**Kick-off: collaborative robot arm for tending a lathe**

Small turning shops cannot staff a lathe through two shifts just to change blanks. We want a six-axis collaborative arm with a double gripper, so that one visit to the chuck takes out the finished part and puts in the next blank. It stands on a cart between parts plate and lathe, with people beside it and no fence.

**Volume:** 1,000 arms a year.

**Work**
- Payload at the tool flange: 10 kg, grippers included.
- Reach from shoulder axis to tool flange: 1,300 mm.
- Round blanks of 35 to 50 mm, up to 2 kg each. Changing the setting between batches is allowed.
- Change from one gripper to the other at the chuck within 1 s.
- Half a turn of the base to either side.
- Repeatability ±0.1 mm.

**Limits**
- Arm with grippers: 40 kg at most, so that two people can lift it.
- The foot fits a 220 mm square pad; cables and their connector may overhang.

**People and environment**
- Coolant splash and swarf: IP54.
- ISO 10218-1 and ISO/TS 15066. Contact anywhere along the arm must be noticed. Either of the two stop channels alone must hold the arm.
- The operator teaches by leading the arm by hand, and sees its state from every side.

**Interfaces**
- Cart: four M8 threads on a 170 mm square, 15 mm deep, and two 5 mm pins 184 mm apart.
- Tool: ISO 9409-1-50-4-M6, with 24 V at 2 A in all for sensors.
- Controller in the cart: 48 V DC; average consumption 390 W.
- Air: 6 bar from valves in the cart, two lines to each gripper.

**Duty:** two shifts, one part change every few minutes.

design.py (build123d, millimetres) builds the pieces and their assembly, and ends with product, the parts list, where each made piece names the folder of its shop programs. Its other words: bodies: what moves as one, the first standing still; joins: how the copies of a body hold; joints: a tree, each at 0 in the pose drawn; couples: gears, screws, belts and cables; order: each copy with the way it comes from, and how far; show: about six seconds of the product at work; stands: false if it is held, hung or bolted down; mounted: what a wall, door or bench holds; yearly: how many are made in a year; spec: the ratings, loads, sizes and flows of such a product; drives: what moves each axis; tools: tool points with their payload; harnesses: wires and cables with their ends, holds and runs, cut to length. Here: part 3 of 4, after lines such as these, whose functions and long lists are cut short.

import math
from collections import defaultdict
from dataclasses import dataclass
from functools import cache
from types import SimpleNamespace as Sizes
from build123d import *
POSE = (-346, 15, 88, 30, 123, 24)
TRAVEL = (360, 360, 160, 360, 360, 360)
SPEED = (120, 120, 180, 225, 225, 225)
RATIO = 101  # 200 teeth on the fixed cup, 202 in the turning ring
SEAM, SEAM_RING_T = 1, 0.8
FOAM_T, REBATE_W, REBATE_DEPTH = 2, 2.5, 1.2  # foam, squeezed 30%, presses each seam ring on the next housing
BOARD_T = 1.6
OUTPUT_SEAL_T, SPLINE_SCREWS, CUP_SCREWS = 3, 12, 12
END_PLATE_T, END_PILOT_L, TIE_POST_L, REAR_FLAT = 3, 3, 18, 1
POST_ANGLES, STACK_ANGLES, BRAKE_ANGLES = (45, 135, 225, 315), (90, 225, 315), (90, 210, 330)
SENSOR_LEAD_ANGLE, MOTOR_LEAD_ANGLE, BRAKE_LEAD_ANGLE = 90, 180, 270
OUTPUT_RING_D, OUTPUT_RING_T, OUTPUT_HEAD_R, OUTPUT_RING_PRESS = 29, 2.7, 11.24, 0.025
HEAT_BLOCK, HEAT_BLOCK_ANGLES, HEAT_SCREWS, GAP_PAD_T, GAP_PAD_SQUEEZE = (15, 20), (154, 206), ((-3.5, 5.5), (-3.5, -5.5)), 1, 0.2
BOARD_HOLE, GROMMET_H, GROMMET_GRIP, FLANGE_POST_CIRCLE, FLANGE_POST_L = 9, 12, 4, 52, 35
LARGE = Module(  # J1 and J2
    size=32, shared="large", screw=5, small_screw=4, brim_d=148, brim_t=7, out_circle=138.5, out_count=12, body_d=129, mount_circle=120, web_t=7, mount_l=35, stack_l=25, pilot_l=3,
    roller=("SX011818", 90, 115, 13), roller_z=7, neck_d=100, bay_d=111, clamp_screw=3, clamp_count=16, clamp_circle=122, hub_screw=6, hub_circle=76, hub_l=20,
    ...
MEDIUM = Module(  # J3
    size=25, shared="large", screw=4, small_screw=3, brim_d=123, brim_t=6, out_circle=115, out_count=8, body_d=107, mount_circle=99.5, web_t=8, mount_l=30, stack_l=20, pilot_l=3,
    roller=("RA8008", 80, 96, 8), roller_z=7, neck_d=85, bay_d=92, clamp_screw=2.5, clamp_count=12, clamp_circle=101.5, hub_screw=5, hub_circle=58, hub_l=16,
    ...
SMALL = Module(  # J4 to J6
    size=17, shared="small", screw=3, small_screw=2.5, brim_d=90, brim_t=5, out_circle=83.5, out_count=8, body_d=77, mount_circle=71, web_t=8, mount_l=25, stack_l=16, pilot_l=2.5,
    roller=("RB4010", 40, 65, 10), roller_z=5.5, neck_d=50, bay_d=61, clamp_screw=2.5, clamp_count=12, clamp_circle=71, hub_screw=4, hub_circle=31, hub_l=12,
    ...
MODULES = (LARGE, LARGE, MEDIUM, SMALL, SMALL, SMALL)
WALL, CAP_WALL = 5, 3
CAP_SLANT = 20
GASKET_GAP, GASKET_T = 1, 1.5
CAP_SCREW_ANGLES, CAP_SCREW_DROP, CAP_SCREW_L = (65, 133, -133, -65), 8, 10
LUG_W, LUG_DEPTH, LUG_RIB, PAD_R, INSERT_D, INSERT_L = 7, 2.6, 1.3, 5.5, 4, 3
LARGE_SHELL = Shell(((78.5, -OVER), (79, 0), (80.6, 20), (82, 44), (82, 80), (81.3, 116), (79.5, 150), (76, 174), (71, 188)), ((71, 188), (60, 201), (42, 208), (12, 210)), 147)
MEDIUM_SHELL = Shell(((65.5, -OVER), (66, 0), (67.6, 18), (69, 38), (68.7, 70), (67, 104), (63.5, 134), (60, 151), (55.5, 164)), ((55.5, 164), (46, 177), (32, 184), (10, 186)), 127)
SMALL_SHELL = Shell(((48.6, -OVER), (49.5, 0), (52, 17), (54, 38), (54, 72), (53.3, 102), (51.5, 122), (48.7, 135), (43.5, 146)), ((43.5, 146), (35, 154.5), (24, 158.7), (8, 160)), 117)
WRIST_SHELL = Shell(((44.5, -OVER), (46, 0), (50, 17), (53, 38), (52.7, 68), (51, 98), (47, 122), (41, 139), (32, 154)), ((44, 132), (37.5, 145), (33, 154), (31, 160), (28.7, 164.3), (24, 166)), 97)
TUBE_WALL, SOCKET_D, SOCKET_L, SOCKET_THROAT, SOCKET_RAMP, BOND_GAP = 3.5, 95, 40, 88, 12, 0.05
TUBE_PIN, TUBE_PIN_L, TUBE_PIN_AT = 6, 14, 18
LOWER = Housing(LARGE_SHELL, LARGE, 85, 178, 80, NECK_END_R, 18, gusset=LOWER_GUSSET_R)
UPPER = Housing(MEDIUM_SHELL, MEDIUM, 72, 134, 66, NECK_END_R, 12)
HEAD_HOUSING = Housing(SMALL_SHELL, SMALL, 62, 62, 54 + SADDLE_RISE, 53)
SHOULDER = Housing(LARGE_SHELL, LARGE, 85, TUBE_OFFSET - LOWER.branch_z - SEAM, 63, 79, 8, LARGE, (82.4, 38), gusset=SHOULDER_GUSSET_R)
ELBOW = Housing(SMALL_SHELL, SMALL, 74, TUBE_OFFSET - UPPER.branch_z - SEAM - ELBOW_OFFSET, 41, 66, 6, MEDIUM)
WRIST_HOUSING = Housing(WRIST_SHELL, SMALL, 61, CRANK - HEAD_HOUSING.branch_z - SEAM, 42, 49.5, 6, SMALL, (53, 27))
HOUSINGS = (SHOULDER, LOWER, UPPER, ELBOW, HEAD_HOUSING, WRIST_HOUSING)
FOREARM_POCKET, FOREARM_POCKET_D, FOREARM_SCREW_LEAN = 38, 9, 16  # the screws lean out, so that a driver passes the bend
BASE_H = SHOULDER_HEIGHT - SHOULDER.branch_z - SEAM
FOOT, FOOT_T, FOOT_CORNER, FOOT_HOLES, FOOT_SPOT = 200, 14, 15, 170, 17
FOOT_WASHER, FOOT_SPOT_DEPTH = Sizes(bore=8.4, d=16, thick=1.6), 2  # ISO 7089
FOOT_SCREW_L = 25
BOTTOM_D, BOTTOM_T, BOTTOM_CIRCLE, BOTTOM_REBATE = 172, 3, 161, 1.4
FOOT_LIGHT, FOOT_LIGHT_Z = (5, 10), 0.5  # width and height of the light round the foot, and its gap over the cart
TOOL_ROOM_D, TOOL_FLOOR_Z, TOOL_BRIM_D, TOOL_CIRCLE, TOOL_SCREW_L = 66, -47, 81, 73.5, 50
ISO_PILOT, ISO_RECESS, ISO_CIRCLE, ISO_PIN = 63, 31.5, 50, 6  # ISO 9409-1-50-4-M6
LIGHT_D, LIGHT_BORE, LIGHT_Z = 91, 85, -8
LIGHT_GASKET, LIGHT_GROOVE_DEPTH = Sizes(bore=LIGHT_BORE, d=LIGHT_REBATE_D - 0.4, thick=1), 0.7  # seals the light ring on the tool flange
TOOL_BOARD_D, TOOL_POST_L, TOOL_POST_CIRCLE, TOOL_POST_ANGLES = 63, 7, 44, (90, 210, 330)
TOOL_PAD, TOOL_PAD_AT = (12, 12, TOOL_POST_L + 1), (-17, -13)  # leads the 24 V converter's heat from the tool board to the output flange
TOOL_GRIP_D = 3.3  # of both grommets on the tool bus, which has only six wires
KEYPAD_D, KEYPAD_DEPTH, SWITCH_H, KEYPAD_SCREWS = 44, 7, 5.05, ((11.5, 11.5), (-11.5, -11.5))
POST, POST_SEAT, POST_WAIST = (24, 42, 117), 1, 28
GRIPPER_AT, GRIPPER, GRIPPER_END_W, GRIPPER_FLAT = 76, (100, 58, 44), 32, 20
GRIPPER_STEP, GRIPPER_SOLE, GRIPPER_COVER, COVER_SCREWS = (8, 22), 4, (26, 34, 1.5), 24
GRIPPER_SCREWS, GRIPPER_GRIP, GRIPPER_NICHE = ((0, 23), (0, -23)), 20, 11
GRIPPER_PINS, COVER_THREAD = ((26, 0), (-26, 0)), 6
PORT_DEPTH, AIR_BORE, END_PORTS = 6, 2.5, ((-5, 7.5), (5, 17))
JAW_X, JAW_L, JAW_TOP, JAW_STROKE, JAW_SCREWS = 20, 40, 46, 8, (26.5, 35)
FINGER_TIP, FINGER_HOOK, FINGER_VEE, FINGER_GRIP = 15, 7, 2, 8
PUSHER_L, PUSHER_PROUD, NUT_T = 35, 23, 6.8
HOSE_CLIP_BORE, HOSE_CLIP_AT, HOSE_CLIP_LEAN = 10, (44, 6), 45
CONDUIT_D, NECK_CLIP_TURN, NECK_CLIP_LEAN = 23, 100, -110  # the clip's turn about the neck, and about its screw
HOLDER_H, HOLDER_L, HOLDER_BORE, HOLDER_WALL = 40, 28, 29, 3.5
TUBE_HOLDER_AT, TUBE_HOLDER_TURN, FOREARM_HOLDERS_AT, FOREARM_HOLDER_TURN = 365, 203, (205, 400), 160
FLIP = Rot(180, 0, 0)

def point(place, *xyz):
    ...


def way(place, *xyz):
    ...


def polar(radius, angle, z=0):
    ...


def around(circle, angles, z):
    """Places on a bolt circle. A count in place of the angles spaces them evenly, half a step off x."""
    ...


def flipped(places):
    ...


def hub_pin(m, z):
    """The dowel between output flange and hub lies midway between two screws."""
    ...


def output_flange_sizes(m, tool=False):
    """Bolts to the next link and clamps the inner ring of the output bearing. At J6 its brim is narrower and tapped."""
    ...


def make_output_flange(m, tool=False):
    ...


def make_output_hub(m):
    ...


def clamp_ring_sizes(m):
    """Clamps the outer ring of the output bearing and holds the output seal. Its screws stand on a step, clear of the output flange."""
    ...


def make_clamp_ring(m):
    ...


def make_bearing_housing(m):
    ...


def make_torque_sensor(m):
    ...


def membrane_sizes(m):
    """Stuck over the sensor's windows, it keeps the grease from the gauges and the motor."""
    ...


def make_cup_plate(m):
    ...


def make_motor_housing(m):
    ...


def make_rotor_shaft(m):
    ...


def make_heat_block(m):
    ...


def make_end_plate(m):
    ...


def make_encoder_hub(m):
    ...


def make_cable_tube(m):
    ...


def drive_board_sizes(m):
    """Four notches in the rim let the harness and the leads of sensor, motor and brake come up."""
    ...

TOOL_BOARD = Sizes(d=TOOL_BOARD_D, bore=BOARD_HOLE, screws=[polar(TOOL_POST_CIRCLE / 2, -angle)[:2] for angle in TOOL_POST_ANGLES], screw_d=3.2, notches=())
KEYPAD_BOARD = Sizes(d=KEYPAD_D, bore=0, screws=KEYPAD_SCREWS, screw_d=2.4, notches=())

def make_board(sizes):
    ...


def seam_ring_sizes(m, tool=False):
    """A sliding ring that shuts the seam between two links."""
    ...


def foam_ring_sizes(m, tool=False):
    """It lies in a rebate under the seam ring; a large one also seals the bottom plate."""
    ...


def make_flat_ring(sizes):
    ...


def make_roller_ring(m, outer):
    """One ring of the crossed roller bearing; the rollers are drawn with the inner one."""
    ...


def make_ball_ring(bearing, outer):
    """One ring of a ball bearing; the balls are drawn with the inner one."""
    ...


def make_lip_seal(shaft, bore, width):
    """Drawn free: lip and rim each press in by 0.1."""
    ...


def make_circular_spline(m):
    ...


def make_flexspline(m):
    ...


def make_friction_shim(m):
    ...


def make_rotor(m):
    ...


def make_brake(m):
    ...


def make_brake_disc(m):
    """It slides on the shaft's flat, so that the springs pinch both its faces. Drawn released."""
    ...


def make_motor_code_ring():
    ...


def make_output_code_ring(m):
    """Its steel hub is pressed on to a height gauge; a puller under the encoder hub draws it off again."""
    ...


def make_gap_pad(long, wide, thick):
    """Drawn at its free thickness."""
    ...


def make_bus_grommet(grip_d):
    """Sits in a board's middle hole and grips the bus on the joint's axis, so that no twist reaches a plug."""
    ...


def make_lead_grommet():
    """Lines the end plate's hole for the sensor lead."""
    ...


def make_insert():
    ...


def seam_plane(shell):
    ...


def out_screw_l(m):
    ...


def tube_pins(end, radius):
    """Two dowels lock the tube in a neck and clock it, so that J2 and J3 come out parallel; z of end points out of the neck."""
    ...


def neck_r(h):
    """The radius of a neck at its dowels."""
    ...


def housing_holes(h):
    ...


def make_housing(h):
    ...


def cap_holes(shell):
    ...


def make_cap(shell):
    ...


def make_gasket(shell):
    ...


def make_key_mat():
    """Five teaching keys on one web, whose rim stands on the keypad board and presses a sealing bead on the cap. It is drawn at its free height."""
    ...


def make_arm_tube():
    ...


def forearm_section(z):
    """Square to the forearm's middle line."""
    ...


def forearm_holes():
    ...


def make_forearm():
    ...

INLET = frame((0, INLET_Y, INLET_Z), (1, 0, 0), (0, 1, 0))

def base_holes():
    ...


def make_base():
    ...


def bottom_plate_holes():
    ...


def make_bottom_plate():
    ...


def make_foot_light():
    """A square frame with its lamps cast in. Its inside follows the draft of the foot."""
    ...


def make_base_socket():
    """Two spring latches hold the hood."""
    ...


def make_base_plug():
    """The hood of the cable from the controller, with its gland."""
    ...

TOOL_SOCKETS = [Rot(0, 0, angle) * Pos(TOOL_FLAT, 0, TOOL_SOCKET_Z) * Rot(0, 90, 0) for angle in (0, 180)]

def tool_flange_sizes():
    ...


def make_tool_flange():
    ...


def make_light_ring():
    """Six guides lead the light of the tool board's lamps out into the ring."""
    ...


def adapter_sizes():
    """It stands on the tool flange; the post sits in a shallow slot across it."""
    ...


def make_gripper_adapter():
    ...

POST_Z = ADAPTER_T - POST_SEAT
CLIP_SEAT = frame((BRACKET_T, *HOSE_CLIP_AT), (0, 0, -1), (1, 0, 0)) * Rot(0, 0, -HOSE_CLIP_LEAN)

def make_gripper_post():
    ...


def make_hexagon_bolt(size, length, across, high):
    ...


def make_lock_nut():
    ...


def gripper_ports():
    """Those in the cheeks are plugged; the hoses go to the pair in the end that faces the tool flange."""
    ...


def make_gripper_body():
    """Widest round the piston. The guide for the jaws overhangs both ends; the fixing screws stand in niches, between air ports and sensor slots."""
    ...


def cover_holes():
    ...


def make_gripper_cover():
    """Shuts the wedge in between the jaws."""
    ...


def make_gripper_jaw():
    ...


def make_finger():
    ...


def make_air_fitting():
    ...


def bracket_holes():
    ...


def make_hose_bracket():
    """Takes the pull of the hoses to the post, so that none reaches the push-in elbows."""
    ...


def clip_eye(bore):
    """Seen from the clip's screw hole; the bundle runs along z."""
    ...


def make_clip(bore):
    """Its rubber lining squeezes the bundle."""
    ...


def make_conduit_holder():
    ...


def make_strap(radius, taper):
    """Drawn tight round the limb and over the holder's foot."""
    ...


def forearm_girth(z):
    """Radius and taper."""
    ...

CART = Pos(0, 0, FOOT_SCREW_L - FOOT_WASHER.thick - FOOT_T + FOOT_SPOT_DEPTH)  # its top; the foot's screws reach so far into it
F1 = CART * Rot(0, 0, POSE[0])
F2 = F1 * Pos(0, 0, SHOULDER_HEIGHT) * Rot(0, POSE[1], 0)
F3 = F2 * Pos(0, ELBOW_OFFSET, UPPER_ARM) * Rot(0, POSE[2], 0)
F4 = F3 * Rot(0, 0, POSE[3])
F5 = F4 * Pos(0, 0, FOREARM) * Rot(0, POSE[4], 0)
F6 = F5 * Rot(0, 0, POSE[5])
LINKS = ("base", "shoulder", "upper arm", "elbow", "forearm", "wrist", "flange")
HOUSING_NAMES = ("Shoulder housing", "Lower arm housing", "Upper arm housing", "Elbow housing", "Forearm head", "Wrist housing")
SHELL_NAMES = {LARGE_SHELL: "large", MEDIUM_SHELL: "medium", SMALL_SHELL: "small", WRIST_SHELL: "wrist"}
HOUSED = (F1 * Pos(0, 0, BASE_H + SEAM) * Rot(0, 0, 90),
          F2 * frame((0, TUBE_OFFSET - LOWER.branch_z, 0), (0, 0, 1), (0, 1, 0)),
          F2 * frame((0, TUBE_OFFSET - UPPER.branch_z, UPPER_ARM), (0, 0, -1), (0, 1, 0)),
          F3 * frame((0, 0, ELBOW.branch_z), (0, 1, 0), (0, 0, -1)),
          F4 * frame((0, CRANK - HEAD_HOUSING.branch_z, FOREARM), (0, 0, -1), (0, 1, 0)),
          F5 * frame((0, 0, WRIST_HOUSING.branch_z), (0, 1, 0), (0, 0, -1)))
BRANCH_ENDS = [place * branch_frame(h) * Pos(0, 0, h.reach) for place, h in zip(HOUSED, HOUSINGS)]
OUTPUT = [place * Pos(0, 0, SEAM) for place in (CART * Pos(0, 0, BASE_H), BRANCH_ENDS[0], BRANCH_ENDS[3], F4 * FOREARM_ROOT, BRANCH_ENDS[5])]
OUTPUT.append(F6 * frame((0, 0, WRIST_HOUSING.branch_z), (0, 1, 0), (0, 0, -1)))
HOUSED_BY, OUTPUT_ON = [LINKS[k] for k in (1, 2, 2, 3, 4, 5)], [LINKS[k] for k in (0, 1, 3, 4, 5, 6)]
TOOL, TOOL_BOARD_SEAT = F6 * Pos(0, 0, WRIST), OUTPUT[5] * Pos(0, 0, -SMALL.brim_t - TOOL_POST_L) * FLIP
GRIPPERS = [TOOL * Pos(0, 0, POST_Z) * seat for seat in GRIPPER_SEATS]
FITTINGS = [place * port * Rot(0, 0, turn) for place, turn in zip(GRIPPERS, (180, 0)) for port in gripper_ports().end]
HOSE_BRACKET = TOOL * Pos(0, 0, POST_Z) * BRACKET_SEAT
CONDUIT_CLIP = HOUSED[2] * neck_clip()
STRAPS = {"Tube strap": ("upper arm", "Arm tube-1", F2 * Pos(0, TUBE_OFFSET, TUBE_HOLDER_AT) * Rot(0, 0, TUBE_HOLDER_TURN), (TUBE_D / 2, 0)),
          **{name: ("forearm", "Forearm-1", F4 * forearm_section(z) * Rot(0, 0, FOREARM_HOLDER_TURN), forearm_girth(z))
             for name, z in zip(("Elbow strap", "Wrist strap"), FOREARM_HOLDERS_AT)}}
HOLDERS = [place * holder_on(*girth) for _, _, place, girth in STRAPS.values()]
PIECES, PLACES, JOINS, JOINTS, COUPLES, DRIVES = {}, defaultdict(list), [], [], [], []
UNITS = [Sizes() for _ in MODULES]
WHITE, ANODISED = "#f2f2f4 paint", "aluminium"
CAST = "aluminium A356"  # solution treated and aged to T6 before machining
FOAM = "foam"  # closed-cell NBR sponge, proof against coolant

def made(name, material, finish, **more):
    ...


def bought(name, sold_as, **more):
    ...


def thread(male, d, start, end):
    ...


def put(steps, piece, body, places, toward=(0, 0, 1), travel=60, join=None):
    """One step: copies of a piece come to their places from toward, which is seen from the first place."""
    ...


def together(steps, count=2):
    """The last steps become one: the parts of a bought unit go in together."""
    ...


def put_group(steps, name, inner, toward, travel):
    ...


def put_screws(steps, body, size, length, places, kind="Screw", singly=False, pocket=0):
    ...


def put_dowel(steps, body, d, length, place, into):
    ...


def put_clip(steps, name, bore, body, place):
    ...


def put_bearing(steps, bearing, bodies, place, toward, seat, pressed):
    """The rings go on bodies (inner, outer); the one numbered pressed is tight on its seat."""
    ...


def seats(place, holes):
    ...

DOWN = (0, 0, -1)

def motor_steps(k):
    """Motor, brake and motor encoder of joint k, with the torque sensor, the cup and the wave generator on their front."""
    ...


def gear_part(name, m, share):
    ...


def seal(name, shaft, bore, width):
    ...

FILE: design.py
def bus_grommet(grip_d):
    return bought(f"Bus grommet {grip_d}", f"strain relief grommet {grip_d} for a {BOARD_HOLE} mm hole", material="TPU", finish="black rubber", grams=0.9)


def standoff(length):
    return bought(f"Standoff M3x{length}", f"hexagon spacer M3 x {length}, male and female", material="free-cutting steel 11SMnPb30", finish="zinc steel", grams=round(length / 6),
                  threads=[thread(True, 3, (0, 0, 0), (0, 0, -8)), thread(False, 3, (0, 0, length), (0, 0, length - 6))])


def module_steps(k):
    """The whole module of joint k: output stage and cable tube first, then the motor, the tail bearing and the output encoder."""
    m, unit, case, out, steps = MODULES[k], UNITS[k], HOUSED_BY[k], OUTPUT_ON[k], []
    at, on = lambda z=0: HOUSED[k] * Pos(0, 0, z), lambda z=0: OUTPUT[k] * Pos(0, 0, z)
    roller = dict(sold_as="crossed roller bearing {}, {} x {} x {}".format(*m.roller), material="bearing steel 100Cr6", finish="steel", grams=m.grams.roller / 2)
    hub = put(steps, made(f"Output hub {m.size}", "aluminium 7075-T6", ANODISED), out, on())
    put_dowel(steps, out, m.screw, 10, [on() * place for place in flipped(hub_pin(m, m.hub_z + 5.5))], hub)
    unit.ring = put(steps, gear_part("Circular spline", m, 0.45), out, on(m.spline_z))
    put_screws(steps, out, m.screw, m.spline_l, [on() * place for place in around(m.spline_circle, SPLINE_SCREWS, m.spline_z + m.spline_t)])
    put(steps, bought(f"Roller bearing {m.size} inner ring", **roller), out, on(m.roller_z), DOWN)
    put(steps, bought(f"Roller bearing {m.size} outer ring", **roller), case, at(m.roller_z), DOWN)
    together(steps)
    put(steps, made(f"Bearing housing {m.size}", "aluminium 7075-T6", ANODISED), case, at(), travel=80)
    clamp = put(steps, made(f"Clamp ring {m.size}", "aluminium 7075-T6", ANODISED), case, at(), DOWN)
    put_screws(steps, case, m.clamp_screw, 10, seats(at(), clamp_ring_sizes(m).holes))
    put(steps, seal(f"Output seal {m.size}", m.neck_d, m.output_seal_d, OUTPUT_SEAL_T), case, at(m.clamp_z + 0.5), DOWN, join=(clamp, "press"))  # a slim section, which the seal maker moulds to order
    unit.flange = put(steps, made("Tool output flange" if k == 5 else f"Output flange {m.size}", "aluminium 7075-T6", ANODISED), out, on(), DOWN)
    put_screws(steps, out, m.hub_screw, m.hub_l, seats(on(), output_flange_sizes(m).hub))
    tube = put(steps, made(f"Cable tube {m.size}", "steel C45", "blackened steel"), out, on(), join=(unit.flange, "glue"))
    put(steps, bought(f"Tube bush {m.shared}", f"sleeve grommet for a {m.tube[1]} mm bore", material="TPU", finish="black rubber", grams=0.3), out, on(), DOWN, join=(tube, "press"))
    put_group(steps, f"J{k + 1} motor", motor_steps(k), way(at()), 160)
    put_screws(steps, case, m.small_screw, m.stack_l, [at() * place for place in around(m.mount_circle, STACK_ANGLES, m.web_z)])
    put_bearing(steps, m.tail, (out, f"J{k + 1} rotor"), at(m.code_z - m.tail_w), (0, 0, 1), unit.hub, 1)
    put(steps, bought(f"Output encoder ring {m.shared}", f"nonius magnetic code ring {m.tube_d} H6 x {OUTPUT_RING_D}, 32 and 31 pole pairs", material="stainless steel 430", finish="blackened steel", grams=10), out, on(m.ring_z), join=(tube, "press"))
    return steps


IN_THE_SEAM = Pos(0, 0, -SEAM_RING_T)
UNDER_THE_SEAM = Pos(0, 0, -(SEAM_RING_T + SEAM + REBATE_DEPTH + FOAM_T) / 2)  # foam is drawn at its free thickness


def seam_ring(size):
    return made(f"Seam ring {size}", "acetal (POM)", "dark grey plastic")


def foam_ring(size):
    return made(f"Foam ring {size}", FOAM, "black rubber")


def bolt_output(steps, k, link):
    """The module is bolted to its link while its housing is off, so that a driver reaches the brim."""
    m, body = MODULES[k], OUTPUT_ON[k]
    put_dowel(steps, body, m.screw, 10, OUTPUT[k] * Pos(m.out_circle / 2, 0, -m.brim_t - 5.5), link)
    put_group(steps, f"J{k + 1} module", module_steps(k), way(OUTPUT[k]), 40)
    put_screws(steps, body, m.screw, out_screw_l(m), [OUTPUT[k] * place for place in around(m.out_circle, m.out_count, 0)])
    put(steps, foam_ring(m.size), body, OUTPUT[k] * UNDER_THE_SEAM, travel=180)
    put(steps, seam_ring(m.size), body, OUTPUT[k] * IN_THE_SEAM, travel=180)


def put_housing(steps, k):
    return put(steps, made(HOUSING_NAMES[k], CAST, WHITE), HOUSED_BY[k], HOUSED[k], travel=180)


def bolt_housing(steps, k):
    """Screws through the web, reached through the open cap."""
    m = MODULES[k]
    UNITS[k].bolted = put_screws(steps, HOUSED_BY[k], m.screw, m.mount_l, [HOUSED[k] * place for place in around(m.mount_circle, 8, m.web_z + m.web_t)])


def fit_board(steps, k):
    """The boards go in when the harnesses are threaded and tied."""
    m, body = MODULES[k], HOUSED_BY[k]
    UNITS[k].board = put(steps, made(f"Drive board {m.size}", "FR4", "green plastic"), body, HOUSED[k] * Pos(0, 0, m.board_z))
    put_screws(steps, body, 3, 6, [HOUSED[k] * place for place in around(m.post_circle, POST_ANGLES, m.board_z + BOARD_T)])
    UNITS[k].grommet = put(steps, bus_grommet(TOOL_GRIP_D if k == 5 else m.grip_d), body, HOUSED[k] * Pos(0, 0, m.board_z), join=(UNITS[k].board, "press"))


def close_cap(steps, k):
    shell, body, inner = HOUSINGS[k].shell, HOUSED_BY[k], []
    put(steps, made(f"Cap gasket {SHELL_NAMES[shell]}", FOAM, "grey rubber"), body, HOUSED[k] * seam_plane(shell).location * Pos(0, 0, (GASKET_GAP - GASKET_T) / 2), way(Rot(0, CAP_SLANT, 0)), 90,
        join=(f"{HOUSING_NAMES[k]}-1", "glue"))  # self-adhesive
    cap = put(inner, made(f"Cap {SHELL_NAMES[shell]}", "PC-ABS", "#f2f2f4 plastic"), body, HOUSED[k])
    for place in seats(HOUSED[k], cap_holes(shell)):
        put(inner, bought("Insert", f"INSERT M3x{INSERT_L}"), body, place, travel=30, join=(cap, "press"))  # knurled and set hot
    if shell is WRIST_SHELL:
        pad = HOUSED[k] * Pos(0, 0, shell.length - CAP_WALL - KEYPAD_DEPTH)
        put(inner, made("Key mat", "silicone", "#dcdce4 rubber"), body, pad, DOWN, 110)
        put(inner, made("Keypad board", "FR4", "green plastic"), body, pad * Pos(0, 0, -BOARD_T), DOWN, 110)
        put(inner, bought("Tapping screw", "TAPPING 2.2x6.5"), body, [pad * Pos(x, y, -BOARD_T) * FLIP for x, y in KEYPAD_SCREWS], travel=110)
    put_group(steps, f"J{k + 1} cap", inner, way(HOUSED[k]), 110)
    put_screws(steps, body, 3, CAP_SCREW_L, seats(HOUSED[k], housing_holes(HOUSINGS[k]).side[:4]), "Sunk screw", singly=True)


def build_base(steps):
    inner = []
    base = put(inner, made("Base", CAST, "#b4b6ba paint"), "base", CART)
    put(inner, bought("Foot light", "three-colour light frame 210 x 210 x 10, 48 V 7 W, cast in silicone to order, IP67, with lead", material="silicone", finish="#f4dcf8 rubber", grams=50), "base", CART, join=(base, "glue"))
    put(inner, bought("Base socket", "heavy-duty compact bulkhead socket with gasket, 8 poles and earth, 16 A", material="zinc", finish="grey paint", grams=60), "base", CART * INLET)
    put_screws(inner, "base", 3, 10, seats(CART * Pos(0, 4, 0), base_holes().inlet))
    put_group(steps, "base", inner, (0, 0, 1), 40)
    return base


def close_base(steps):
    """The base stays open below until its bus is threaded and tied."""
    put(steps, foam_ring(LARGE.size), "base", CART * Pos(0, 0, BOTTOM_T + 0.2 + (BOTTOM_REBATE - FOAM_T) / 2), DOWN)
    put(steps, made("Bottom plate", "aluminium 5052-H32", ANODISED), "base", CART * Pos(0, 0, 0.2), DOWN)
    put_screws(steps, "base", 3, 8, seats(CART * Pos(0, 0, 0.2), bottom_plate_holes()), "Sunk screw")


def bolt_down(steps):
    """Into the top of the cart."""
    spots = seats(CART, base_holes().feet)
    put(steps, bought("Washer M8", "ISO7089 M8"), "base", spots, travel=BASE_H + LARGE.board_z)
    put_screws(steps, "base", 8, FOOT_SCREW_L, [spot * Pos(0, 0, FOOT_WASHER.thick) for spot in spots], pocket=BASE_H + LARGE.board_z)


def build_upper_arm(steps):
    """The tube is bonded into both necks with structural epoxy, on bare metal, and pinned, so that no play opens when the load turns round."""
    body = "upper arm"
    tube = put(steps, made("Arm tube", "aluminium 6061-T6", ANODISED), body, BRANCH_ENDS[1] * Pos(0, 0, -SOCKET_L), join=(f"{HOUSING_NAMES[1]}-1", "glue"))
    put(steps, made(HOUSING_NAMES[2], CAST, WHITE), body, HOUSED[2], (-1, 0, 0), join=(tube, "glue"))
    for k in (1, 2):
        for place in tube_pins(BRANCH_ENDS[k], neck_r(HOUSINGS[k]) - TUBE_PIN_L - 0.5):
            put_dowel(steps, body, TUBE_PIN, TUBE_PIN_L, place, f"{HOUSING_NAMES[k]}-1")


def build_tool_end(steps):
    body, at = "flange", OUTPUT[5]
    board_z, inner = -SMALL.brim_t - TOOL_POST_L, []
    put(steps, seam_ring("tool"), body, at * IN_THE_SEAM, DOWN)
    put(steps, foam_ring("tool"), body, at * UNDER_THE_SEAM, DOWN)
    put(steps, made("Light ring", "PC", "#f4dcf8 plastic"), body, at * Pos(0, 0, LIGHT_Z), DOWN)
    put(steps, made("Light ring gasket", FOAM, "black rubber"), body, at * Pos(0, 0, LIGHT_Z + (LIGHT_GROOVE_DEPTH - LIGHT_GASKET.thick) / 2), DOWN)
    put(steps, bought("Tool gap pad", "soft self-adhesive thermal gap pad {} x {} x {}, 3 W/mK".format(*TOOL_PAD), material="silicone", finish="grey rubber", grams=3.5), body,
        TOOL_BOARD_SEAT * Pos(*TOOL_PAD_AT, -TOOL_POST_L), join=("Tool output flange-1", "glue"))
    put(steps, standoff(TOOL_POST_L), body, [at * place for place in flipped(around(TOOL_POST_CIRCLE, TOOL_POST_ANGLES, -SMALL.brim_t))])
    board = put(steps, made("Tool board", "FR4", "green plastic"), body, TOOL_BOARD_SEAT)
    UNITS[5].tool_grommet = put(steps, bus_grommet(TOOL_GRIP_D), body, TOOL_BOARD_SEAT, join=(board, "press"))
    put_screws(steps, body, 3, 6, [at * place for place in flipped(around(TOOL_POST_CIRCLE, TOOL_POST_ANGLES, board_z - BOARD_T))])
    flange = put(inner, made("Tool flange", "aluminium 6061-T6", ANODISED), body, at)
    put_dowel(inner, body, 3, 10, at * Pos(*polar(TOOL_CIRCLE / 2, 15, -SMALL.brim_t - 5.5)), flange)
    for place in TOOL_SOCKETS:
        put(inner, bought("Tool socket", "M8 panel socket, 8 poles, with leads", material="brass C360", finish="nickel", grams=7, threads=[thread(True, 8, (0, 0, 0), (0, 0, -9))]), body, at * place)
    put_group(steps, "tool flange", inner, way(at, *DOWN), 60)
    put_screws(steps, body, 4, TOOL_SCREW_L, seats(at, tool_flange_sizes().screws))


def build_grippers(steps):
    body, inner, pusher, sizes = "flange", [], [], adapter_sizes()
    sold = "parallel gripper with double-acting air cylinder, size 80, 8 mm a jaw, 400 N at 6 bar"
    stem = [thread(True, 5, (0, 0, 0), (0, 0, -4))]
    adapter = put(inner, made("Gripper adapter", "aluminium 6061-T6", ANODISED), body, TOOL)
    put_dowel(inner, body, ISO_PIN, 14, TOOL * Pos(ISO_CIRCLE / 2, 0, -5), adapter)
    post, tip = put(inner, made("Gripper post", "aluminium 6061-T6", ANODISED), body, TOOL * Pos(0, 0, POST_Z)), TOOL * Pos(0, 0, POST_Z + POST[2])
    put_screws(inner, body, 6, 20, seats(TOOL, sizes.post))
    for place in GRIPPERS:
        put_dowel(inner, body, 4, 10, [place * Pos(x, y, -5.5) for x, y in GRIPPER_PINS], post)
    bolt = bought("Pusher bolt", f"hexagon bolt with fine thread, M8 x 1 x {PUSHER_L}", material="steel C45", finish="zinc steel", grams=18, threads=[thread(True, 8, (0, 0, 0), (0, 0, -PUSHER_L))])
    put(pusher, bolt, body, tip * Pos(0, 0, PUSHER_PROUD))  # its head pushes a blank home in the chuck
    put(pusher, bought("Lock nut", "ISO4032 M8x1", finish="zinc steel"), body, tip, DOWN)
    put_group(inner, "pusher", pusher, way(tip), PUSHER_L)
    put_group(steps, "gripper bracket", inner, way(TOOL), 30)
    put_screws(steps, body, 6, 12, seats(TOOL, sizes.flange))
    put(steps, made("Hose bracket", "aluminium 6061-T6", ANODISED), body, HOSE_BRACKET, (0, 1, 0), 20)
    put_screws(steps, body, 4, 8, seats(HOSE_BRACKET, bracket_holes()[:2]))
    put_clip(steps, "Hose clip", HOSE_CLIP_BORE, body, HOSE_BRACKET * CLIP_SEAT)
    for letter, place, fittings in zip("AB", GRIPPERS, (FITTINGS[:2], FITTINGS[2:])):
        gripper, ports = [], [thread(False, 5, point(port), point(port, 0, 0, -PORT_DEPTH)) for port in gripper_ports().cheeks + gripper_ports().end]
        ports += [thread(False, 3, point(hole), point(hole, 0, 0, -COVER_THREAD)) for hole in around(COVER_SCREWS, (90, 270), GRIPPER[2])]
        case = put(gripper, bought("Gripper body", sold, material="aluminium 6061-T6", finish="#8a847a paint", grams=370, threads=ports), body, place)
        put(gripper, bought("Gripper cover", sold, material="stainless steel 304", finish="steel", grams=10), body, place * Pos(0, 0, GRIPPER[2]))
        jaws = [place * Rot(0, 0, turn) * Pos(JAW_X, 0) for turn in (0, 180)]
        for n, jaw in enumerate(jaws, 1):
            name, threads = f"jaw {letter}{n}", [thread(False, 4, (x, 0, JAW_TOP), (x, 0, JAW_TOP - 10)) for x in JAW_SCREWS]
            copy = put(gripper, bought("Gripper jaw", sold, material="steel C45", finish="steel", grams=65, threads=threads), name, jaw)
            JOINTS.append(dict(name=name, type="slide", on=body, moves=name, at=point(jaw, 0, 0, 38), axis=way(jaw, 1, 0, 0), range=[-JAW_STROKE / 2, JAW_STROKE / 2]))
            DRIVES.append(dict(joint=name, by=[case, copy], rated=200, peak=200, speed=200))  # one piston moves both jaws through a wedge
        together(gripper, 4)
        put_screws(gripper, body, 3, 6, seats(place * Pos(0, 0, GRIPPER[2]), cover_holes()), "Button screw")
        put(gripper, bought("Air fitting", "push-in elbow M5 for 4 mm hose", material="brass C360", finish="nickel", grams=6, threads=stem), body, fittings)
        for port in gripper_ports().cheeks:
            put(gripper, bought("Port plug", "hexagon blanking plug M5 with sealing ring", material="brass C360", finish="nickel", grams=2, threads=stem), body, place * port)
        put_group(steps, f"gripper {letter}", gripper, way(place), 40)
        put_screws(steps, body, 5, 30, [place * Pos(x, y, GRIPPER_GRIP) for x, y in GRIPPER_SCREWS])
        for n, jaw in enumerate(jaws, 1):
            put(steps, made("Finger", "aluminium 7075-T6", ANODISED), f"jaw {letter}{n}", jaw * Pos(0, 0, JAW_TOP))
            put_screws(steps, f"jaw {letter}{n}", 4, 16, [jaw * Pos(x, 0, JAW_TOP + FINGER_GRIP) for x in JAW_SCREWS])


def strap_holders(steps):
    for (name, (body, limb, place, _)), seat in zip(STRAPS.items(), HOLDERS):
        holder = put(steps, made("Conduit holder", "PA6", "black plastic"), body, seat, (1, 0, 0))
        strap = put(steps, bought(name, f"hook-and-loop strap 16 wide, for the {name.split()[0].lower()}", material="fabric", finish="black rubber", grams=10), body, place, join=(limb, "tie"))
        steps[-1] = {"put": [strap], "in_place": "tied"}  # threaded through the holder and closed by its hooks and loops
        JOINS.append([strap, holder, "tie"])


def build_robot():
    steps, elbow, forearm, wrist = [], [], [], []
    bolt_output(steps, 0, build_base(steps))
    UNITS[0].base_post = put(steps, standoff(FLANGE_POST_L), "base", seats(OUTPUT[0], output_flange_sizes(LARGE).post))
    close_base(steps)
    bolt_down(steps)
    link = put_housing(steps, 0)
    bolt_housing(steps, 0)
    bolt_output(steps, 1, link)
    put_housing(steps, 1)
    bolt_housing(steps, 1)
    build_upper_arm(steps)

    bolt_output(elbow, 2, put_housing(elbow, 3))
    put_housing(forearm, 4)
    link = put(forearm, made("Forearm", CAST, WHITE), "forearm", F4, DOWN, 30)
    put_screws(forearm, "forearm", 4, 20, [F4 * hole.place for hole in forearm_holes().tip], "Sunk screw", singly=True, pocket=FOREARM_POCKET)
    bolt_output(forearm, 3, link)
    bolt_output(wrist, 4, put_housing(wrist, 5))
    for k, name, inner in ((2, "elbow", elbow), (3, "forearm", forearm), (4, "wrist", wrist), (5, "J6 module", module_steps(5))):
        put_group(steps, name, inner, way(HOUSED[k], *DOWN), MODULES[k].board_z + 10)
        bolt_housing(steps, k)
    for k in range(6):
        fit_board(steps, k)
    build_tool_end(steps)
    for k in range(6):
        close_cap(steps, k)
    put(steps, bought("Base plug", "heavy-duty compact hood with gland, 8 poles and earth, 16 A", material="zinc", finish="grey paint", grams=90), "base", CART * INLET * Pos(0, 0, 8), join=("Base socket-1", "snap"))
    build_grippers(steps)
    put_clip(steps, "Conduit clip", CONDUIT_D, "upper arm", CONDUIT_CLIP)
    strap_holders(steps)
    return steps


ORDER = build_robot()
AXES = (way(F1), way(F2, 0, 1, 0), way(F3, 0, 1, 0), way(F4), way(F5, 0, 1, 0), way(F6))
for k, (m, unit) in enumerate(zip(MODULES, UNITS)):
    name, fast = f"J{k + 1}", f"J{k + 1} rotor"
    JOINTS[2 * k:2 * k] = [dict(name=name, type="hinge", on=LINKS[k], moves=LINKS[k + 1], at=point(HOUSED[k], 0, 0, m.roller_z + m.roller_w / 2), axis=AXES[k], range=[-TRAVEL[k] - POSE[k], TRAVEL[k] - POSE[k]]),
                           dict(name=fast, type="hinge", on=HOUSED_BY[k], moves=fast, at=point(HOUSED[k], 0, 0, m.rotor_z), axis=AXES[k])]
    ratio, driven = (RATIO, unit.ring) if HOUSED_BY[k] == LINKS[k] else (-RATIO, unit.cup)
    COUPLES.append(dict(follows=fast, drive=name, ratio=ratio, between=[unit.cam, driven], unit=True))
    DRIVES.insert(k, dict(joint=name, by=[unit.stator, unit.rotor], rated=m.rated, peak=m.peak, speed=SPEED[k], brake=True))


# ================================================================ Wiring
# +48V, 8 A as a rule, 15 A at most and 20 A for seconds: from the controller's slow 15 A fuse by the base socket, then from drive board to drive board
# (plug J1 in, plug J2 out) and on to the tool board, on two wires a pole. A slow 10 A fuse lies before the thinner wires beyond the elbow, 3 A on the tool board, and a fast 2 A before each tool socket.
# The controller's resistor, on the arm's side of its contactor, takes the braking energy. The earth core ends on the socket's metal body, which is screwed to the base's bare inlet face.
# +48V_BRAKE (1 A) feeds only the six brake coils, +48V_RUN (0.06 A) only the gate drivers and, by a divider of its own, one of each brake's two switches; the controller fuses each with 2 A.
# The stop buttons on controller and pendant have two channels: one opens the contactor and +48V_BRAKE, the other +48V_RUN.
# No motor can feed either rail, so each channel alone sets all brakes, whatever the processors do.
# CAN FD runs beside the supply and ends in 120 ohms on the tool board. Each drive board makes its own 12 V (10 mA, gates), 5 V (0.2 A) and from that 3.3 V (0.1 A).
# Drive board: motor on J3 (three half bridges), brake on J4, torque bridge on J5, teaching keys on J6, the winding's thermistor on J7;
# the heads of both encoders sit on its underside. The tool board makes 24 V at 3 A for both tool sockets and the light ring.
# The controller's safety processors check each joint's two encoders against each other, and its torque bridge against its motor current.
# Air at 6 bar comes from the valves in the cart, by four hoses in the conduit.
HARNESSES = []
HOSE_D, BUNDLE_OFF = 4, 5.6


def harness(name, after, ends, runs, **more):
    """Each run is its cover, then its ends, free lengths, points and holds in turn."""
    HARNESSES.append(dict(name=name, after=after, ends=ends, runs=[dict(via=via, cover=cover) if cover else via for cover, *via in runs], **more))


def plug(k, ref, **more):
    return dict(board=UNITS[k].board, ref=ref, after=UNITS[k].grommet, **more)


def leads(on, place, by="lead", **more):
    """Wires that leave along z of the place, in a row along its y."""
    return dict(on=on, by=by, at=point(place), out=way(place), row=way(place, 0, 1, 0), **more)


def one_to_one(nets, kinds, amps):
    return [[net, f"a.{pin}", f"b.{pin}", kind, load] for pin, (net, kind, load) in enumerate(zip(nets, kinds, amps), 1)]


def colours(gauge, *names):
    return [f"AWG{gauge} PTFE {name}" for name in names]


# Pins 1 to 8 of every bus plug, and of both halves of the base connector
BUS_NETS = ("+48V", "+48V", "CANH", "+48V_RUN", "GND", "GND", "CANL", "+48V_BRAKE")
BUS_COLOURS = ("red", "red", "yellow", "violet", "black", "black", "green", "orange")


def bus_amps(amps):
    return [amps / 2, amps / 2, 0.05, 0.06, amps / 2, amps / 2, 0.05, 1]

def bus_wires(gauge, amps):
    """Fine-stranded torsion wires, which lie loose in the cable tubes. amps is the root mean square with all later axes working to and fro at their rating."""
    sizes = (gauge, gauge, "26 twisted pair", 24) * 2  # the CAN pair is twisted 25 mm to a turn, but drawn without its lay
    kinds = [f"AWG{size} PTFE flex {colour}" for size, colour in zip(sizes, BUS_COLOURS)]
    return one_to_one(BUS_NETS, kinds, bus_amps(amps))


def up_the_tube(k):
    """From the output flange of joint k along its axis."""
    m = MODULES[k]
    return [point(HOUSED[k], 0, 0, z) for z in (-m.brim_t, m.board_z / 2)]


def grommet_hold(copy, board, sense):
    return dict(by=copy, after=copy, at=point(board, 0, 0, BOARD_T + GROMMET_H - GROMMET_GRIP / 2), along=way(board, 0, 0, sense))


def grip(k, rising):
    return grommet_hold(UNITS[k].grommet, HOUSED[k] * Pos(0, 0, MODULES[k].board_z), 1 if rising else -1)


def over_the_board(k, side):
    """Between the grommet and the plug on that side."""
    m = MODULES[k]
    return point(HOUSED[k], 0, side * 0.18 * m.board_d, m.board_z + 31)


def tie_post(k, rising):
    m = MODULES[k]
    return dict(tie=UNITS[k].post, at=point(HOUSED[k], m.post_circle / 2 + BUNDLE_OFF, 0, m.brake_z + 0.7 * TIE_POST_L), along=way(HOUSED[k], 0, 0, 1 if rising else -1))


def over_the_rim(k, side):
    """From the tie post through the board's notch to the plug on that side."""
    m = MODULES[k]
    return [point(HOUSED[k], m.board_d / 2 - 2, 0, m.board_z + 4), point(HOUSED[k], *polar(0.34 * m.board_d, side * 48, m.board_z + 32))]


def into_branch(k):
    """From the tie post past the web."""
    m = MODULES[k]
    return [point(HOUSED[k], m.body_d / 2 + 7, 0, m.end_z - 6)]


def bus(name, after, a, b, via, wires, **holds):
    harness(name, after, dict(a=a, b=b), [(None, "a", *via, "b")], holds=holds, wires=wires)


THREADED = dict(fitted_in_place=True)
BUS_IN, BUS_OUT = (dict(keyed=f"marker sleeve {word}") for word in ("IN", "OUT"))
BASE_TIE = dict(tie=UNITS[0].base_post, at=point(OUTPUT[0], BUNDLE_OFF, FLANGE_POST_CIRCLE / 2, -LARGE.brim_t - 0.8 * FLANGE_POST_L), along=(0, -1, 1))
bus("Base bus", UNITS[0].base_post, leads("Base socket-1", CART * INLET * Pos(0, 0, -10) * Rot(0, 0, 90) * FLIP, pitch=3), plug(0, "J1", **BUS_IN, **THREADED),
    [65, "tie", 230, *up_the_tube(0), "grip", 64, over_the_board(0, 1)], bus_wires(18, 15), tie=BASE_TIE, grip=grip(0, True))
bus("Shoulder bus", UNITS[1].bolted, plug(0, "J2", **BUS_OUT), plug(1, "J1", **BUS_IN, **THREADED),
    [111, *over_the_rim(0, -1)[::-1], "tie", 265, *into_branch(0), *up_the_tube(1), "grip", 64, over_the_board(1, 1)], bus_wires(18, 15), tie=tie_post(0, False), grip=grip(1, True))
harness("Upper arm bus", UNITS[2].bolted, dict(a=plug(1, "J2", **BUS_OUT), b=plug(2, "J1", **BUS_IN, **THREADED)),
        [(None, "a", 111, *over_the_rim(1, -1)[::-1], "low"), ("braid", "low", 570, *into_branch(1), *(point(end, -10, 0, 20) for end in BRANCH_ENDS[1:3]), *into_branch(2), "high"),
         (None, "high", 100, *over_the_rim(2, 1), "b")], wires=bus_wires(18, 15), holds=dict(low=tie_post(1, False), high=tie_post(2, True)))
FUSED_WIRES = [["+48V_FUSED>+48V" if net == "+48V" else net, *rest] for net, *rest in bus_wires(20, 9)]
THROUGH_THE_FOREARM = [point(F4 * forearm_section(z)) for z in (165, 250, 350, 435)]
for name, k, loop, length, via, wires in (("Elbow bus", 2, 60, 225, [], FUSED_WIRES), ("Forearm bus", 3, 50, 640, THROUGH_THE_FOREARM, bus_wires(20, 6.5)), ("Wrist bus", 4, 50, 185, [], bus_wires(20, 4))):
    bus(name, UNITS[k + 1].bolted, plug(k, "J2", **BUS_OUT, **THREADED), plug(k + 1, "J1", **BUS_IN),
        [loop, over_the_board(k, -1), "grip", length, *up_the_tube(k)[::-1], *via, *into_branch(k + 1), "tie", 90, *over_the_rim(k + 1, 1)], wires, grip=grip(k, False), tie=tie_post(k + 1, True))
bus("Tool bus", UNITS[5].bolted, plug(5, "J2", **BUS_OUT, **THREADED), dict(board="Tool board-1", ref="J1", after=UNITS[5].tool_grommet, **THREADED),
    [50, over_the_board(5, -1), "grip", 158, *up_the_tube(5)[::-1], "tool", 42, point(TOOL_BOARD_SEAT, 0, -11, 30)], [wire for wire in bus_wires(20, 1.6) if "_" not in wire[0]],
    grip=grip(5, False), tool=grommet_hold(UNITS[5].tool_grommet, TOOL_BOARD_SEAT, 1))

for k, (m, unit, place) in enumerate(zip(MODULES, UNITS, HOUSED)):
    notch = lambda angle, above=0, inward=2: point(place, *polar(m.board_d / 2 - inward, angle, m.board_z + above))
    gauge, contact, longer = {32: (16, 16, 15), 25: (16, 10, 10), 17: (20, 5, 0)}[m.size]
    for name, end, ref, via, wires in (
            ("motor", leads(unit.stator, place * Pos(*polar(m.stator_d / 2 - 2, MOTOR_LEAD_ANGLE, m.stator_z + m.stator_l)), pitch=0.2 * m.notch_w), "J3",
             [70 + longer, notch(MOTOR_LEAD_ANGLE), notch(MOTOR_LEAD_ANGLE, 18, 1)], one_to_one("UVW", colours(gauge, "red", "white", "black"), [m.amps] * 3)),
            ("thermistor", leads(unit.stator, place * Pos(*polar(m.stator_d / 2 - 4, MOTOR_LEAD_ANGLE, m.stator_z + m.stator_l)), pitch=1), "J7",
             [75 + 3 * longer, notch(MOTOR_LEAD_ANGLE - 3), notch(MOTOR_LEAD_ANGLE - 12, 16, 3)], one_to_one(("WINDING", "GND"), colours(28, "grey", "brown"), [0.01] * 2)),
            ("brake", leads(unit.brake, place * Rot(0, 0, BRAKE_LEAD_ANGLE) * Pos(m.brake_d / 2, 0, m.brake_z + m.brake_t - 4) * Rot(0, 90, 0), pitch=1.2), "J4",
             [60 + longer, notch(BRAKE_LEAD_ANGLE), notch(BRAKE_LEAD_ANGLE - 8, 16, 3)], one_to_one(("+48V_BRAKE", "BRAKE"), colours(26, "orange", "blue"), [0.2] * 2)),
            ("torque", leads(unit.gauges, place * Rot(0, 0, SENSOR_LEAD_ANGLE) * Pos(m.post_circle / 2, 0, m.motor_z - 1.2), pitch=0.7), "J5",
             [100 + 2 * longer, point(place, *polar(m.post_circle / 2, SENSOR_LEAD_ANGLE, m.brake_z + 2)), notch(SENSOR_LEAD_ANGLE), notch(SENSOR_LEAD_ANGLE - 8, 16, 3)],
             one_to_one(("+3V3", "SIG_P", "SIG_N", "GND"), colours(30, "red", "green", "white", "black"), [0.01] * 4))):
        more = {"motor": dict(amps=contact), "torque": THREADED}.get(name, {})
        harness(f"J{k + 1} {name} leads", unit.stator if end["on"] == unit.stator else unit.bolted, dict(a=end, b=plug(k, ref, **more)), [("sleeve" * (name == "torque"), "a", *via, "b")], wires=wires)

harness("Keypad lead", UNITS[5].grommet, dict(a=plug(5, "J6"), b=dict(board="Keypad board-1", ref="J1")),
        [(None, "a", 95, *(point(HOUSED[5], *spot) for spot in ((8, -33, 134), (-16, -24, 138), (-18, -4, 138))), "b")],
        wires=one_to_one(("+3V3", "KEYS", "GND"), colours(28, "red", "white", "black"), [0.01] * 3))
for k, socket in enumerate(TOOL_SOCKETS):
    rear = OUTPUT[5] * socket * Pos(0, 0, -9) * FLIP
    nets = [f"IN{3 * k + 1}", *(f"OUT{3 * k + n}" for n in (1, 2, 3)), f"+24V_X{k + 1}", f"IN{3 * k + 3}", f"IN{3 * k + 2}", "GND"]
    harness(f"Tool socket lead {k + 1}", "Tool board-1", dict(a=leads(f"Tool socket-{k + 1}", rear, pins={str(n + 1): point(rear, *polar(1.8, 45 * n)) for n in range(8)}),
                                                            b=dict(board="Tool board-1", ref=f"J{k + 2}", keyed=f"marker sleeve X{k + 1}", **THREADED)),
            [(None, "a", 72, *(point(OUTPUT[5], (1 - 2 * k) * x, y, z) for x, y, z in ((21, 9, -41), (10, 8, -43), (10, -10, -41))), "b")],
            wires=one_to_one(nets, colours(26, "white", "brown", "green", "yellow", "grey", "pink", "blue", "red"), [1.5 if net.startswith(("+24V", "GND")) else 0.1 for net in nets]))

# The cable from the controller is 6 m long; it ends here where it leaves the arm
CABLE_CORES = [[net, str(pin), str(pin), f"{colour} {area} mm2", amps] for pin, (net, colour, area, amps) in enumerate(zip(BUS_NETS, BUS_COLOURS, (1.5, 1.5, 0.25, 0.5) * 2, bus_amps(15)), 1)]
CABLE_CORES.append(["PE", "9", "9", "green-yellow 2.5 mm2", 0])  # on the hood's earth contact
harness("Controller cable", "Base plug-1", dict(a=dict(on="Base plug-1", by="lead", at=point(CART * INLET, 0, 0, 68), out=way(INLET)), b=dict(by="open", at=point(CART, -20, 260, 20), out=(0.35, -0.9, 0.2))), [(None, "a", 104, "b")],
        cables=[{"kind": "9x1.5 screened robot cable", "d": 11, "from": "a", "to": "b", "cores": CABLE_CORES}])

# The foot light's lead runs beside it to the controller, which switches the three colours and feeds them from ahead of its contactor, so that they stay lit after a stop
LIGHT_CORES = [[net, str(pin), str(pin), f"{colour} 0.25 mm2", amps] for pin, (net, colour, amps) in
               enumerate((("+48V_LIGHT", "brown", 0.15), ("LIGHT_RED", "red", 0.05), ("LIGHT_GREEN", "green", 0.05), ("LIGHT_BLUE", "blue", 0.05)), 1)]
harness("Foot light lead", "Base plug-1", dict(a=dict(on="Foot light-1", by="lead", at=point(CART, 60, FOOT / 2 + FOOT_LIGHT[0], 5.5), out=(0, 1, 0)), b=dict(by="open", at=point(CART, 40, 205, 17.5), out=(0.35, -0.9, -0.2))),
        [(None, "a", 104, "b")], cables=[{"kind": "4x0.25 robot cable", "d": 4.7, "from": "a", "to": "b", "cores": LIGHT_CORES}])

# The conduit comes out of the cart and follows the arm through its three holders. Three free loops give it the whole travel of two axes each:
# round the base for J1 and J2, behind the elbow for J3 and J4, and, with the hoses in a sleeve, behind the wrist for J5 and J6.
CONDUIT_START, CONDUIT_OUT = point(CART, -150, 20, 25), (1, 0.6, 0.1)  # behind the base
BASE_LOOP, ELBOW_LOOP, WRIST_LOOP = 1400, 900, 920
ROUND_THE_BASE = [point(CART, *spot) for spot in ((-100, 55, 35), (0, 120, 66), (120, 150, 60), (195, 135, 55), (240, 45, 60), (240, -40, 60), (195, -105, 60), (120, -140, 60), (30, -140, 60), (-70, -105, 65), (-130, -25, 95))]
UP_THE_SHOULDER = [point(F2, *spot) for spot in ((-100, 85, 65), (-85, 125, 200))]
UP_THE_NECK = [point(F2, *spot) for spot in ((-100, 135, 490), (-100, 160, 570))]
BEHIND_THE_ELBOW = [point(F2, *spot) for spot in ((-130, 380, 520), (-150, 330, 640), (-80, 190, 720), (60, 60, 720))]
CONDUIT_END = dict(at=point(F4, -42, 208, 500), along=way(F4, 0.6, 0.7, 0.3))
BEHIND_THE_WRIST = [point(F4, *spot) for spot in ((60, 330, 545), (170, 400, 560), (260, 350, 555), (250, 230, 535), (190, 120, 515))]
EYES = {"neck clip": ("Conduit clip-1", CONDUIT_CLIP * clip_eye(CONDUIT_D)), "tool clip": ("Hose clip-1", HOSE_BRACKET * CLIP_SEAT * clip_eye(HOSE_CLIP_BORE)),
        **{f"ring {n}": (f"Conduit holder-{n}", place * Pos(HOLDER_H, 0)) for n, place in enumerate(HOLDERS, 1)}}
harness("Air hoses", "Wrist strap-1",
        dict(cart=dict(by="open", at=CONDUIT_START, out=CONDUIT_OUT), **{f"port {n}": dict(on=f"Air fitting-{n}", by="fitting", at=point(place, 16, 0, 10), out=way(place, 1, 0, 0)) for n, place in enumerate(FITTINGS, 1)}),
        [("conduit 17", "cart", BASE_LOOP, *ROUND_THE_BASE, *UP_THE_SHOULDER, "ring 1", 300, *UP_THE_NECK, "neck clip", ELBOW_LOOP, *BEHIND_THE_ELBOW, "ring 2", 215, "ring 3", 140, "mouth"),
         ("sleeve", "mouth", WRIST_LOOP, *BEHIND_THE_WRIST, "tool clip"), *((None, "tool clip", length, f"port {n}") for n, length in enumerate((47, 62, 125, 80), 1))],
        holds=dict(mouth=CONDUIT_END, **{name: dict(by=copy, at=point(eye), along=way(eye)) for name, (copy, eye) in EYES.items()}),
        cables=[{"kind": "black PU hose 4x2.5", "d": HOSE_D, "from": "cart", "to": f"port {n}"} for n in range(1, 5)])


def copies(name, piece):
    return [place * piece for place in PLACES[name]]


if __name__ == "__main__":
    assembly = Compound(children=[
        *copies("Arm tube", make_arm_tube()),  # Arm tube
        *copies("Base", make_base()),  # Base
        *copies("Bearing housing 17", make_bearing_housing(SMALL)),  # Bearing housing 17
        *copies("Bearing housing 25", make_bearing_housing(MEDIUM)),  # Bearing housing 25
        *copies("Bearing housing 32", make_bearing_housing(LARGE)),  # Bearing housing 32
        *copies("Bottom plate", make_bottom_plate()),  # Bottom plate
        *copies("Cable tube 17", make_cable_tube(SMALL)),  # Cable tube 17
        *copies("Cable tube 25", make_cable_tube(MEDIUM)),  # Cable tube 25
        *copies("Cable tube 32", make_cable_tube(LARGE)),  # Cable tube 32
        *copies("Cap gasket large", make_gasket(LARGE_SHELL)),  # Cap gasket large
        *copies("Cap gasket medium", make_gasket(MEDIUM_SHELL)),  # Cap gasket medium
        *copies("Cap gasket small", make_gasket(SMALL_SHELL)),  # Cap gasket small
        *copies("Cap gasket wrist", make_gasket(WRIST_SHELL)),  # Cap gasket wrist
        *copies("Cap large", make_cap(LARGE_SHELL)),  # Cap large
        *copies("Cap medium", make_cap(MEDIUM_SHELL)),  # Cap medium
        *copies("Cap small", make_cap(SMALL_SHELL)),  # Cap small
        *copies("Cap wrist", make_cap(WRIST_SHELL)),  # Cap wrist
        *copies("Clamp ring 17", make_clamp_ring(SMALL)),  # Clamp ring 17
        *copies("Clamp ring 25", make_clamp_ring(MEDIUM)),  # Clamp ring 25
        *copies("Clamp ring 32", make_clamp_ring(LARGE)),  # Clamp ring 32
        *copies("Conduit holder", make_conduit_holder()),  # Conduit holder
        *copies("Cup plate 17", make_cup_plate(SMALL)),  # Cup plate 17
        *copies("Cup plate 25", make_cup_plate(MEDIUM)),  # Cup plate 25
        *copies("Cup plate 32", make_cup_plate(LARGE)),  # Cup plate 32
        *copies("Drive board 17", make_board(drive_board_sizes(SMALL))),  # Drive board 17
        *copies("Drive board 25", make_board(drive_board_sizes(MEDIUM))),  # Drive board 25
        *copies("Drive board 32", make_board(drive_board_sizes(LARGE))),  # Drive board 32
        *copies("Elbow housing", make_housing(ELBOW)),  # Elbow housing
        *copies("Encoder hub large", make_encoder_hub(LARGE)),  # Encoder hub large
        *copies("Encoder hub small", make_encoder_hub(SMALL)),  # Encoder hub small
        *copies("End plate 17", make_end_plate(SMALL)),  # End plate 17
        *copies("End plate 25", make_end_plate(MEDIUM)),  # End plate 25
        *copies("End plate 32", make_end_plate(LARGE)),  # End plate 32
        *copies("Finger", make_finger()),  # Finger
        *copies("Foam ring 17", make_flat_ring(foam_ring_sizes(SMALL))),  # Foam ring 17
        *copies("Foam ring 25", make_flat_ring(foam_ring_sizes(MEDIUM))),  # Foam ring 25
        *copies("Foam ring 32", make_flat_ring(foam_ring_sizes(LARGE))),  # Foam ring 32
        *copies("Foam ring tool", make_flat_ring(foam_ring_sizes(SMALL, tool=True))),  # Foam ring tool
        *copies("Forearm", make_forearm()),  # Forearm
        *copies("Forearm head", make_housing(HEAD_HOUSING)),  # Forearm head
        *copies("Gripper adapter", make_gripper_adapter()),  # Gripper adapter
        *copies("Gripper post", make_gripper_post()),  # Gripper post
        *copies("Heat block 25", make_heat_block(MEDIUM)),  # Heat block 25
        *copies("Heat block 32", make_heat_block(LARGE)),  # Heat block 32
        *copies("Hose bracket", make_hose_bracket()),  # Hose bracket
        *copies("Key mat", make_key_mat()),  # Key mat
        *copies("Keypad board", make_board(KEYPAD_BOARD)),  # Keypad board
        *copies("Light ring", make_light_ring()),  # Light ring
        *copies("Light ring gasket", make_flat_ring(LIGHT_GASKET)),  # Light ring gasket
        *copies("Lower arm housing", make_housing(LOWER)),  # Lower arm housing
        *copies("Motor housing 17", make_motor_housing(SMALL)),  # Motor housing 17
        *copies("Motor housing 25", make_motor_housing(MEDIUM)),  # Motor housing 25
        *copies("Motor housing 32", make_motor_housing(LARGE)),  # Motor housing 32
        *copies("Output flange 17", make_output_flange(SMALL)),  # Output flange 17
        *copies("Output flange 25", make_output_flange(MEDIUM)),  # Output flange 25
        *copies("Output flange 32", make_output_flange(LARGE)),  # Output flange 32
        *copies("Output hub 17", make_output_hub(SMALL)),  # Output hub 17
        *copies("Output hub 25", make_output_hub(MEDIUM)),  # Output hub 25
        *copies("Output hub 32", make_output_hub(LARGE)),  # Output hub 32
        *copies("Rotor shaft 17", make_rotor_shaft(SMALL)),  # Rotor shaft 17
        *copies("Rotor shaft 25", make_rotor_shaft(MEDIUM)),  # Rotor shaft 25
        *copies("Rotor shaft 32", make_rotor_shaft(LARGE)),  # Rotor shaft 32
        *copies("Seam ring 17", make_flat_ring(seam_ring_sizes(SMALL))),  # Seam ring 17
        *copies("Seam ring 25", make_flat_ring(seam_ring_sizes(MEDIUM))),  # Seam ring 25
        *copies("Seam ring 32", make_flat_ring(seam_ring_sizes(LARGE))),  # Seam ring 32
        *copies("Seam ring tool", make_flat_ring(seam_ring_sizes(SMALL, tool=True))),  # Seam ring tool
        *copies("Sensor membrane 17", make_flat_ring(membrane_sizes(SMALL))),  # Sensor membrane 17
        *copies("Sensor membrane 25", make_flat_ring(membrane_sizes(MEDIUM))),  # Sensor membrane 25
        *copies("Sensor membrane 32", make_flat_ring(membrane_sizes(LARGE))),  # Sensor membrane 32
        *copies("Shoulder housing", make_housing(SHOULDER)),  # Shoulder housing
        *copies("Tool board", make_board(TOOL_BOARD)),  # Tool board
        *copies("Tool flange", make_tool_flange()),  # Tool flange
        *copies("Tool output flange", make_output_flange(SMALL, tool=True)),  # Tool output flange
        *copies("Torque sensor 17", make_torque_sensor(SMALL)),  # Torque sensor 17
        *copies("Torque sensor 25", make_torque_sensor(MEDIUM)),  # Torque sensor 25
        *copies("Torque sensor 32", make_torque_sensor(LARGE)),  # Torque sensor 32
        *copies("Upper arm housing", make_housing(UPPER)),  # Upper arm housing
        *copies("Wrist housing", make_housing(WRIST_HOUSING)),  # Wrist housing
        *copies("Air fitting", make_air_fitting()),  # Air fitting
        *copies("Base plug", make_base_plug()),  # Base plug
        *copies("Base socket", make_base_socket()),  # Base socket
        *copies("Bearing 6700 inner ring", make_ball_ring(SMALL.tail, outer=False)),  # Bearing 6700 inner ring
        *copies("Bearing 6700 outer ring", make_ball_ring(SMALL.tail, outer=True)),  # Bearing 6700 outer ring
        *copies("Bearing 6702 inner ring", make_ball_ring(LARGE.tail, outer=False)),  # Bearing 6702 inner ring
        *copies("Bearing 6702 outer ring", make_ball_ring(LARGE.tail, outer=True)),  # Bearing 6702 outer ring
        *copies("Bearing 6803 inner ring", make_ball_ring(SMALL.bearing, outer=False)),  # Bearing 6803 inner ring
        *copies("Bearing 6803 outer ring", make_ball_ring(SMALL.bearing, outer=True)),  # Bearing 6803 outer ring
        *copies("Bearing 6805 inner ring", make_ball_ring(LARGE.bearing, outer=False)),  # Bearing 6805 inner ring
        *copies("Bearing 6805 outer ring", make_ball_ring(LARGE.bearing, outer=True)),  # Bearing 6805 outer ring
        *copies("Brake 17", make_brake(SMALL)),  # Brake 17
        *copies("Brake 25", make_brake(MEDIUM)),  # Brake 25
        *copies("Brake 32", make_brake(LARGE)),  # Brake 32
        *copies("Brake disc 17", make_brake_disc(SMALL)),  # Brake disc 17
        *copies("Brake disc 25", make_brake_disc(MEDIUM)),  # Brake disc 25
        *copies("Brake disc 32", make_brake_disc(LARGE)),  # Brake disc 32
        *copies("Bus grommet 3.3", make_bus_grommet(TOOL_GRIP_D)),  # Bus grommet 3.3
        *copies("Bus grommet 3.7", make_bus_grommet(SMALL.grip_d)),  # Bus grommet 3.7
        *copies("Bus grommet 4.4", make_bus_grommet(LARGE.grip_d)),  # Bus grommet 4.4
        *copies("Circular spline 17", make_circular_spline(SMALL)),  # Circular spline 17
        *copies("Circular spline 25", make_circular_spline(MEDIUM)),  # Circular spline 25
        *copies("Circular spline 32", make_circular_spline(LARGE)),  # Circular spline 32
        *copies("Conduit clip", make_clip(CONDUIT_D)),  # Conduit clip
        *copies("Elbow strap", make_strap(*forearm_girth(FOREARM_HOLDERS_AT[0]))),  # Elbow strap
        *copies("Flexspline 17", make_flexspline(SMALL)),  # Flexspline 17
        *copies("Flexspline 25", make_flexspline(MEDIUM)),  # Flexspline 25
        *copies("Flexspline 32", make_flexspline(LARGE)),  # Flexspline 32
        *copies("Foot light", make_foot_light()),  # Foot light
        *copies("Friction shim 17", make_friction_shim(SMALL)),  # Friction shim 17
        *copies("Friction shim 25", make_friction_shim(MEDIUM)),  # Friction shim 25
        *copies("Friction shim 32", make_friction_shim(LARGE)),  # Friction shim 32
        *copies("Gap pad", make_gap_pad(*HEAT_BLOCK, GAP_PAD_T)),  # Gap pad
        *copies("Gripper body", make_gripper_body()),  # Gripper body
        *copies("Gripper cover", make_gripper_cover()),  # Gripper cover
        *copies("Gripper jaw", make_gripper_jaw()),  # Gripper jaw
        *copies("Hose clip", make_clip(HOSE_CLIP_BORE)),  # Hose clip
        *copies("Insert", make_insert()),  # Insert
        *copies("Lead grommet", make_lead_grommet()),  # Lead grommet
        *copies("Lock nut", make_lock_nut()),  # Lock nut
        *copies("Motor encoder ring", make_motor_code_ring()),  # Motor encoder ring
        *copies("Output encoder ring large", make_output_code_ring(LARGE)),  # Output encoder ring large
        *copies("Output encoder ring small", make_output_code_ring(SMALL)),  # Output encoder ring small
        *copies("Output seal 17", make_lip_seal(SMALL.neck_d, SMALL.output_seal_d, OUTPUT_SEAL_T)),  # Output seal 17
        *copies("Output seal 25", make_lip_seal(MEDIUM.neck_d, MEDIUM.output_seal_d, OUTPUT_SEAL_T)),  # Output seal 25
        *copies("Output seal 32", make_lip_seal(LARGE.neck_d, LARGE.output_seal_d, OUTPUT_SEAL_T)),  # Output seal 32
        *copies("Port plug", make_hexagon_bolt(5, 4, 8, 3.5)),  # Port plug
        *copies("Pusher bolt", make_hexagon_bolt(8, PUSHER_L, 13, 5.3)),  # Pusher bolt
        *copies("Roller bearing 17 inner ring", make_roller_ring(SMALL, outer=False)),  # Roller bearing 17 inner ring
        *copies("Roller bearing 17 outer ring", make_roller_ring(SMALL, outer=True)),  # Roller bearing 17 outer ring
        *copies("Roller bearing 25 inner ring", make_roller_ring(MEDIUM, outer=False)),  # Roller bearing 25 inner ring
        *copies("Roller bearing 25 outer ring", make_roller_ring(MEDIUM, outer=True)),  # Roller bearing 25 outer ring
        *copies("Roller bearing 32 inner ring", make_roller_ring(LARGE, outer=False)),  # Roller bearing 32 inner ring
        *copies("Roller bearing 32 outer ring", make_roller_ring(LARGE, outer=True)),  # Roller bearing 32 outer ring
        *copies("Rotor 17", make_rotor(SMALL)),  # Rotor 17
        *copies("Rotor 25", make_rotor(MEDIUM)),  # Rotor 25
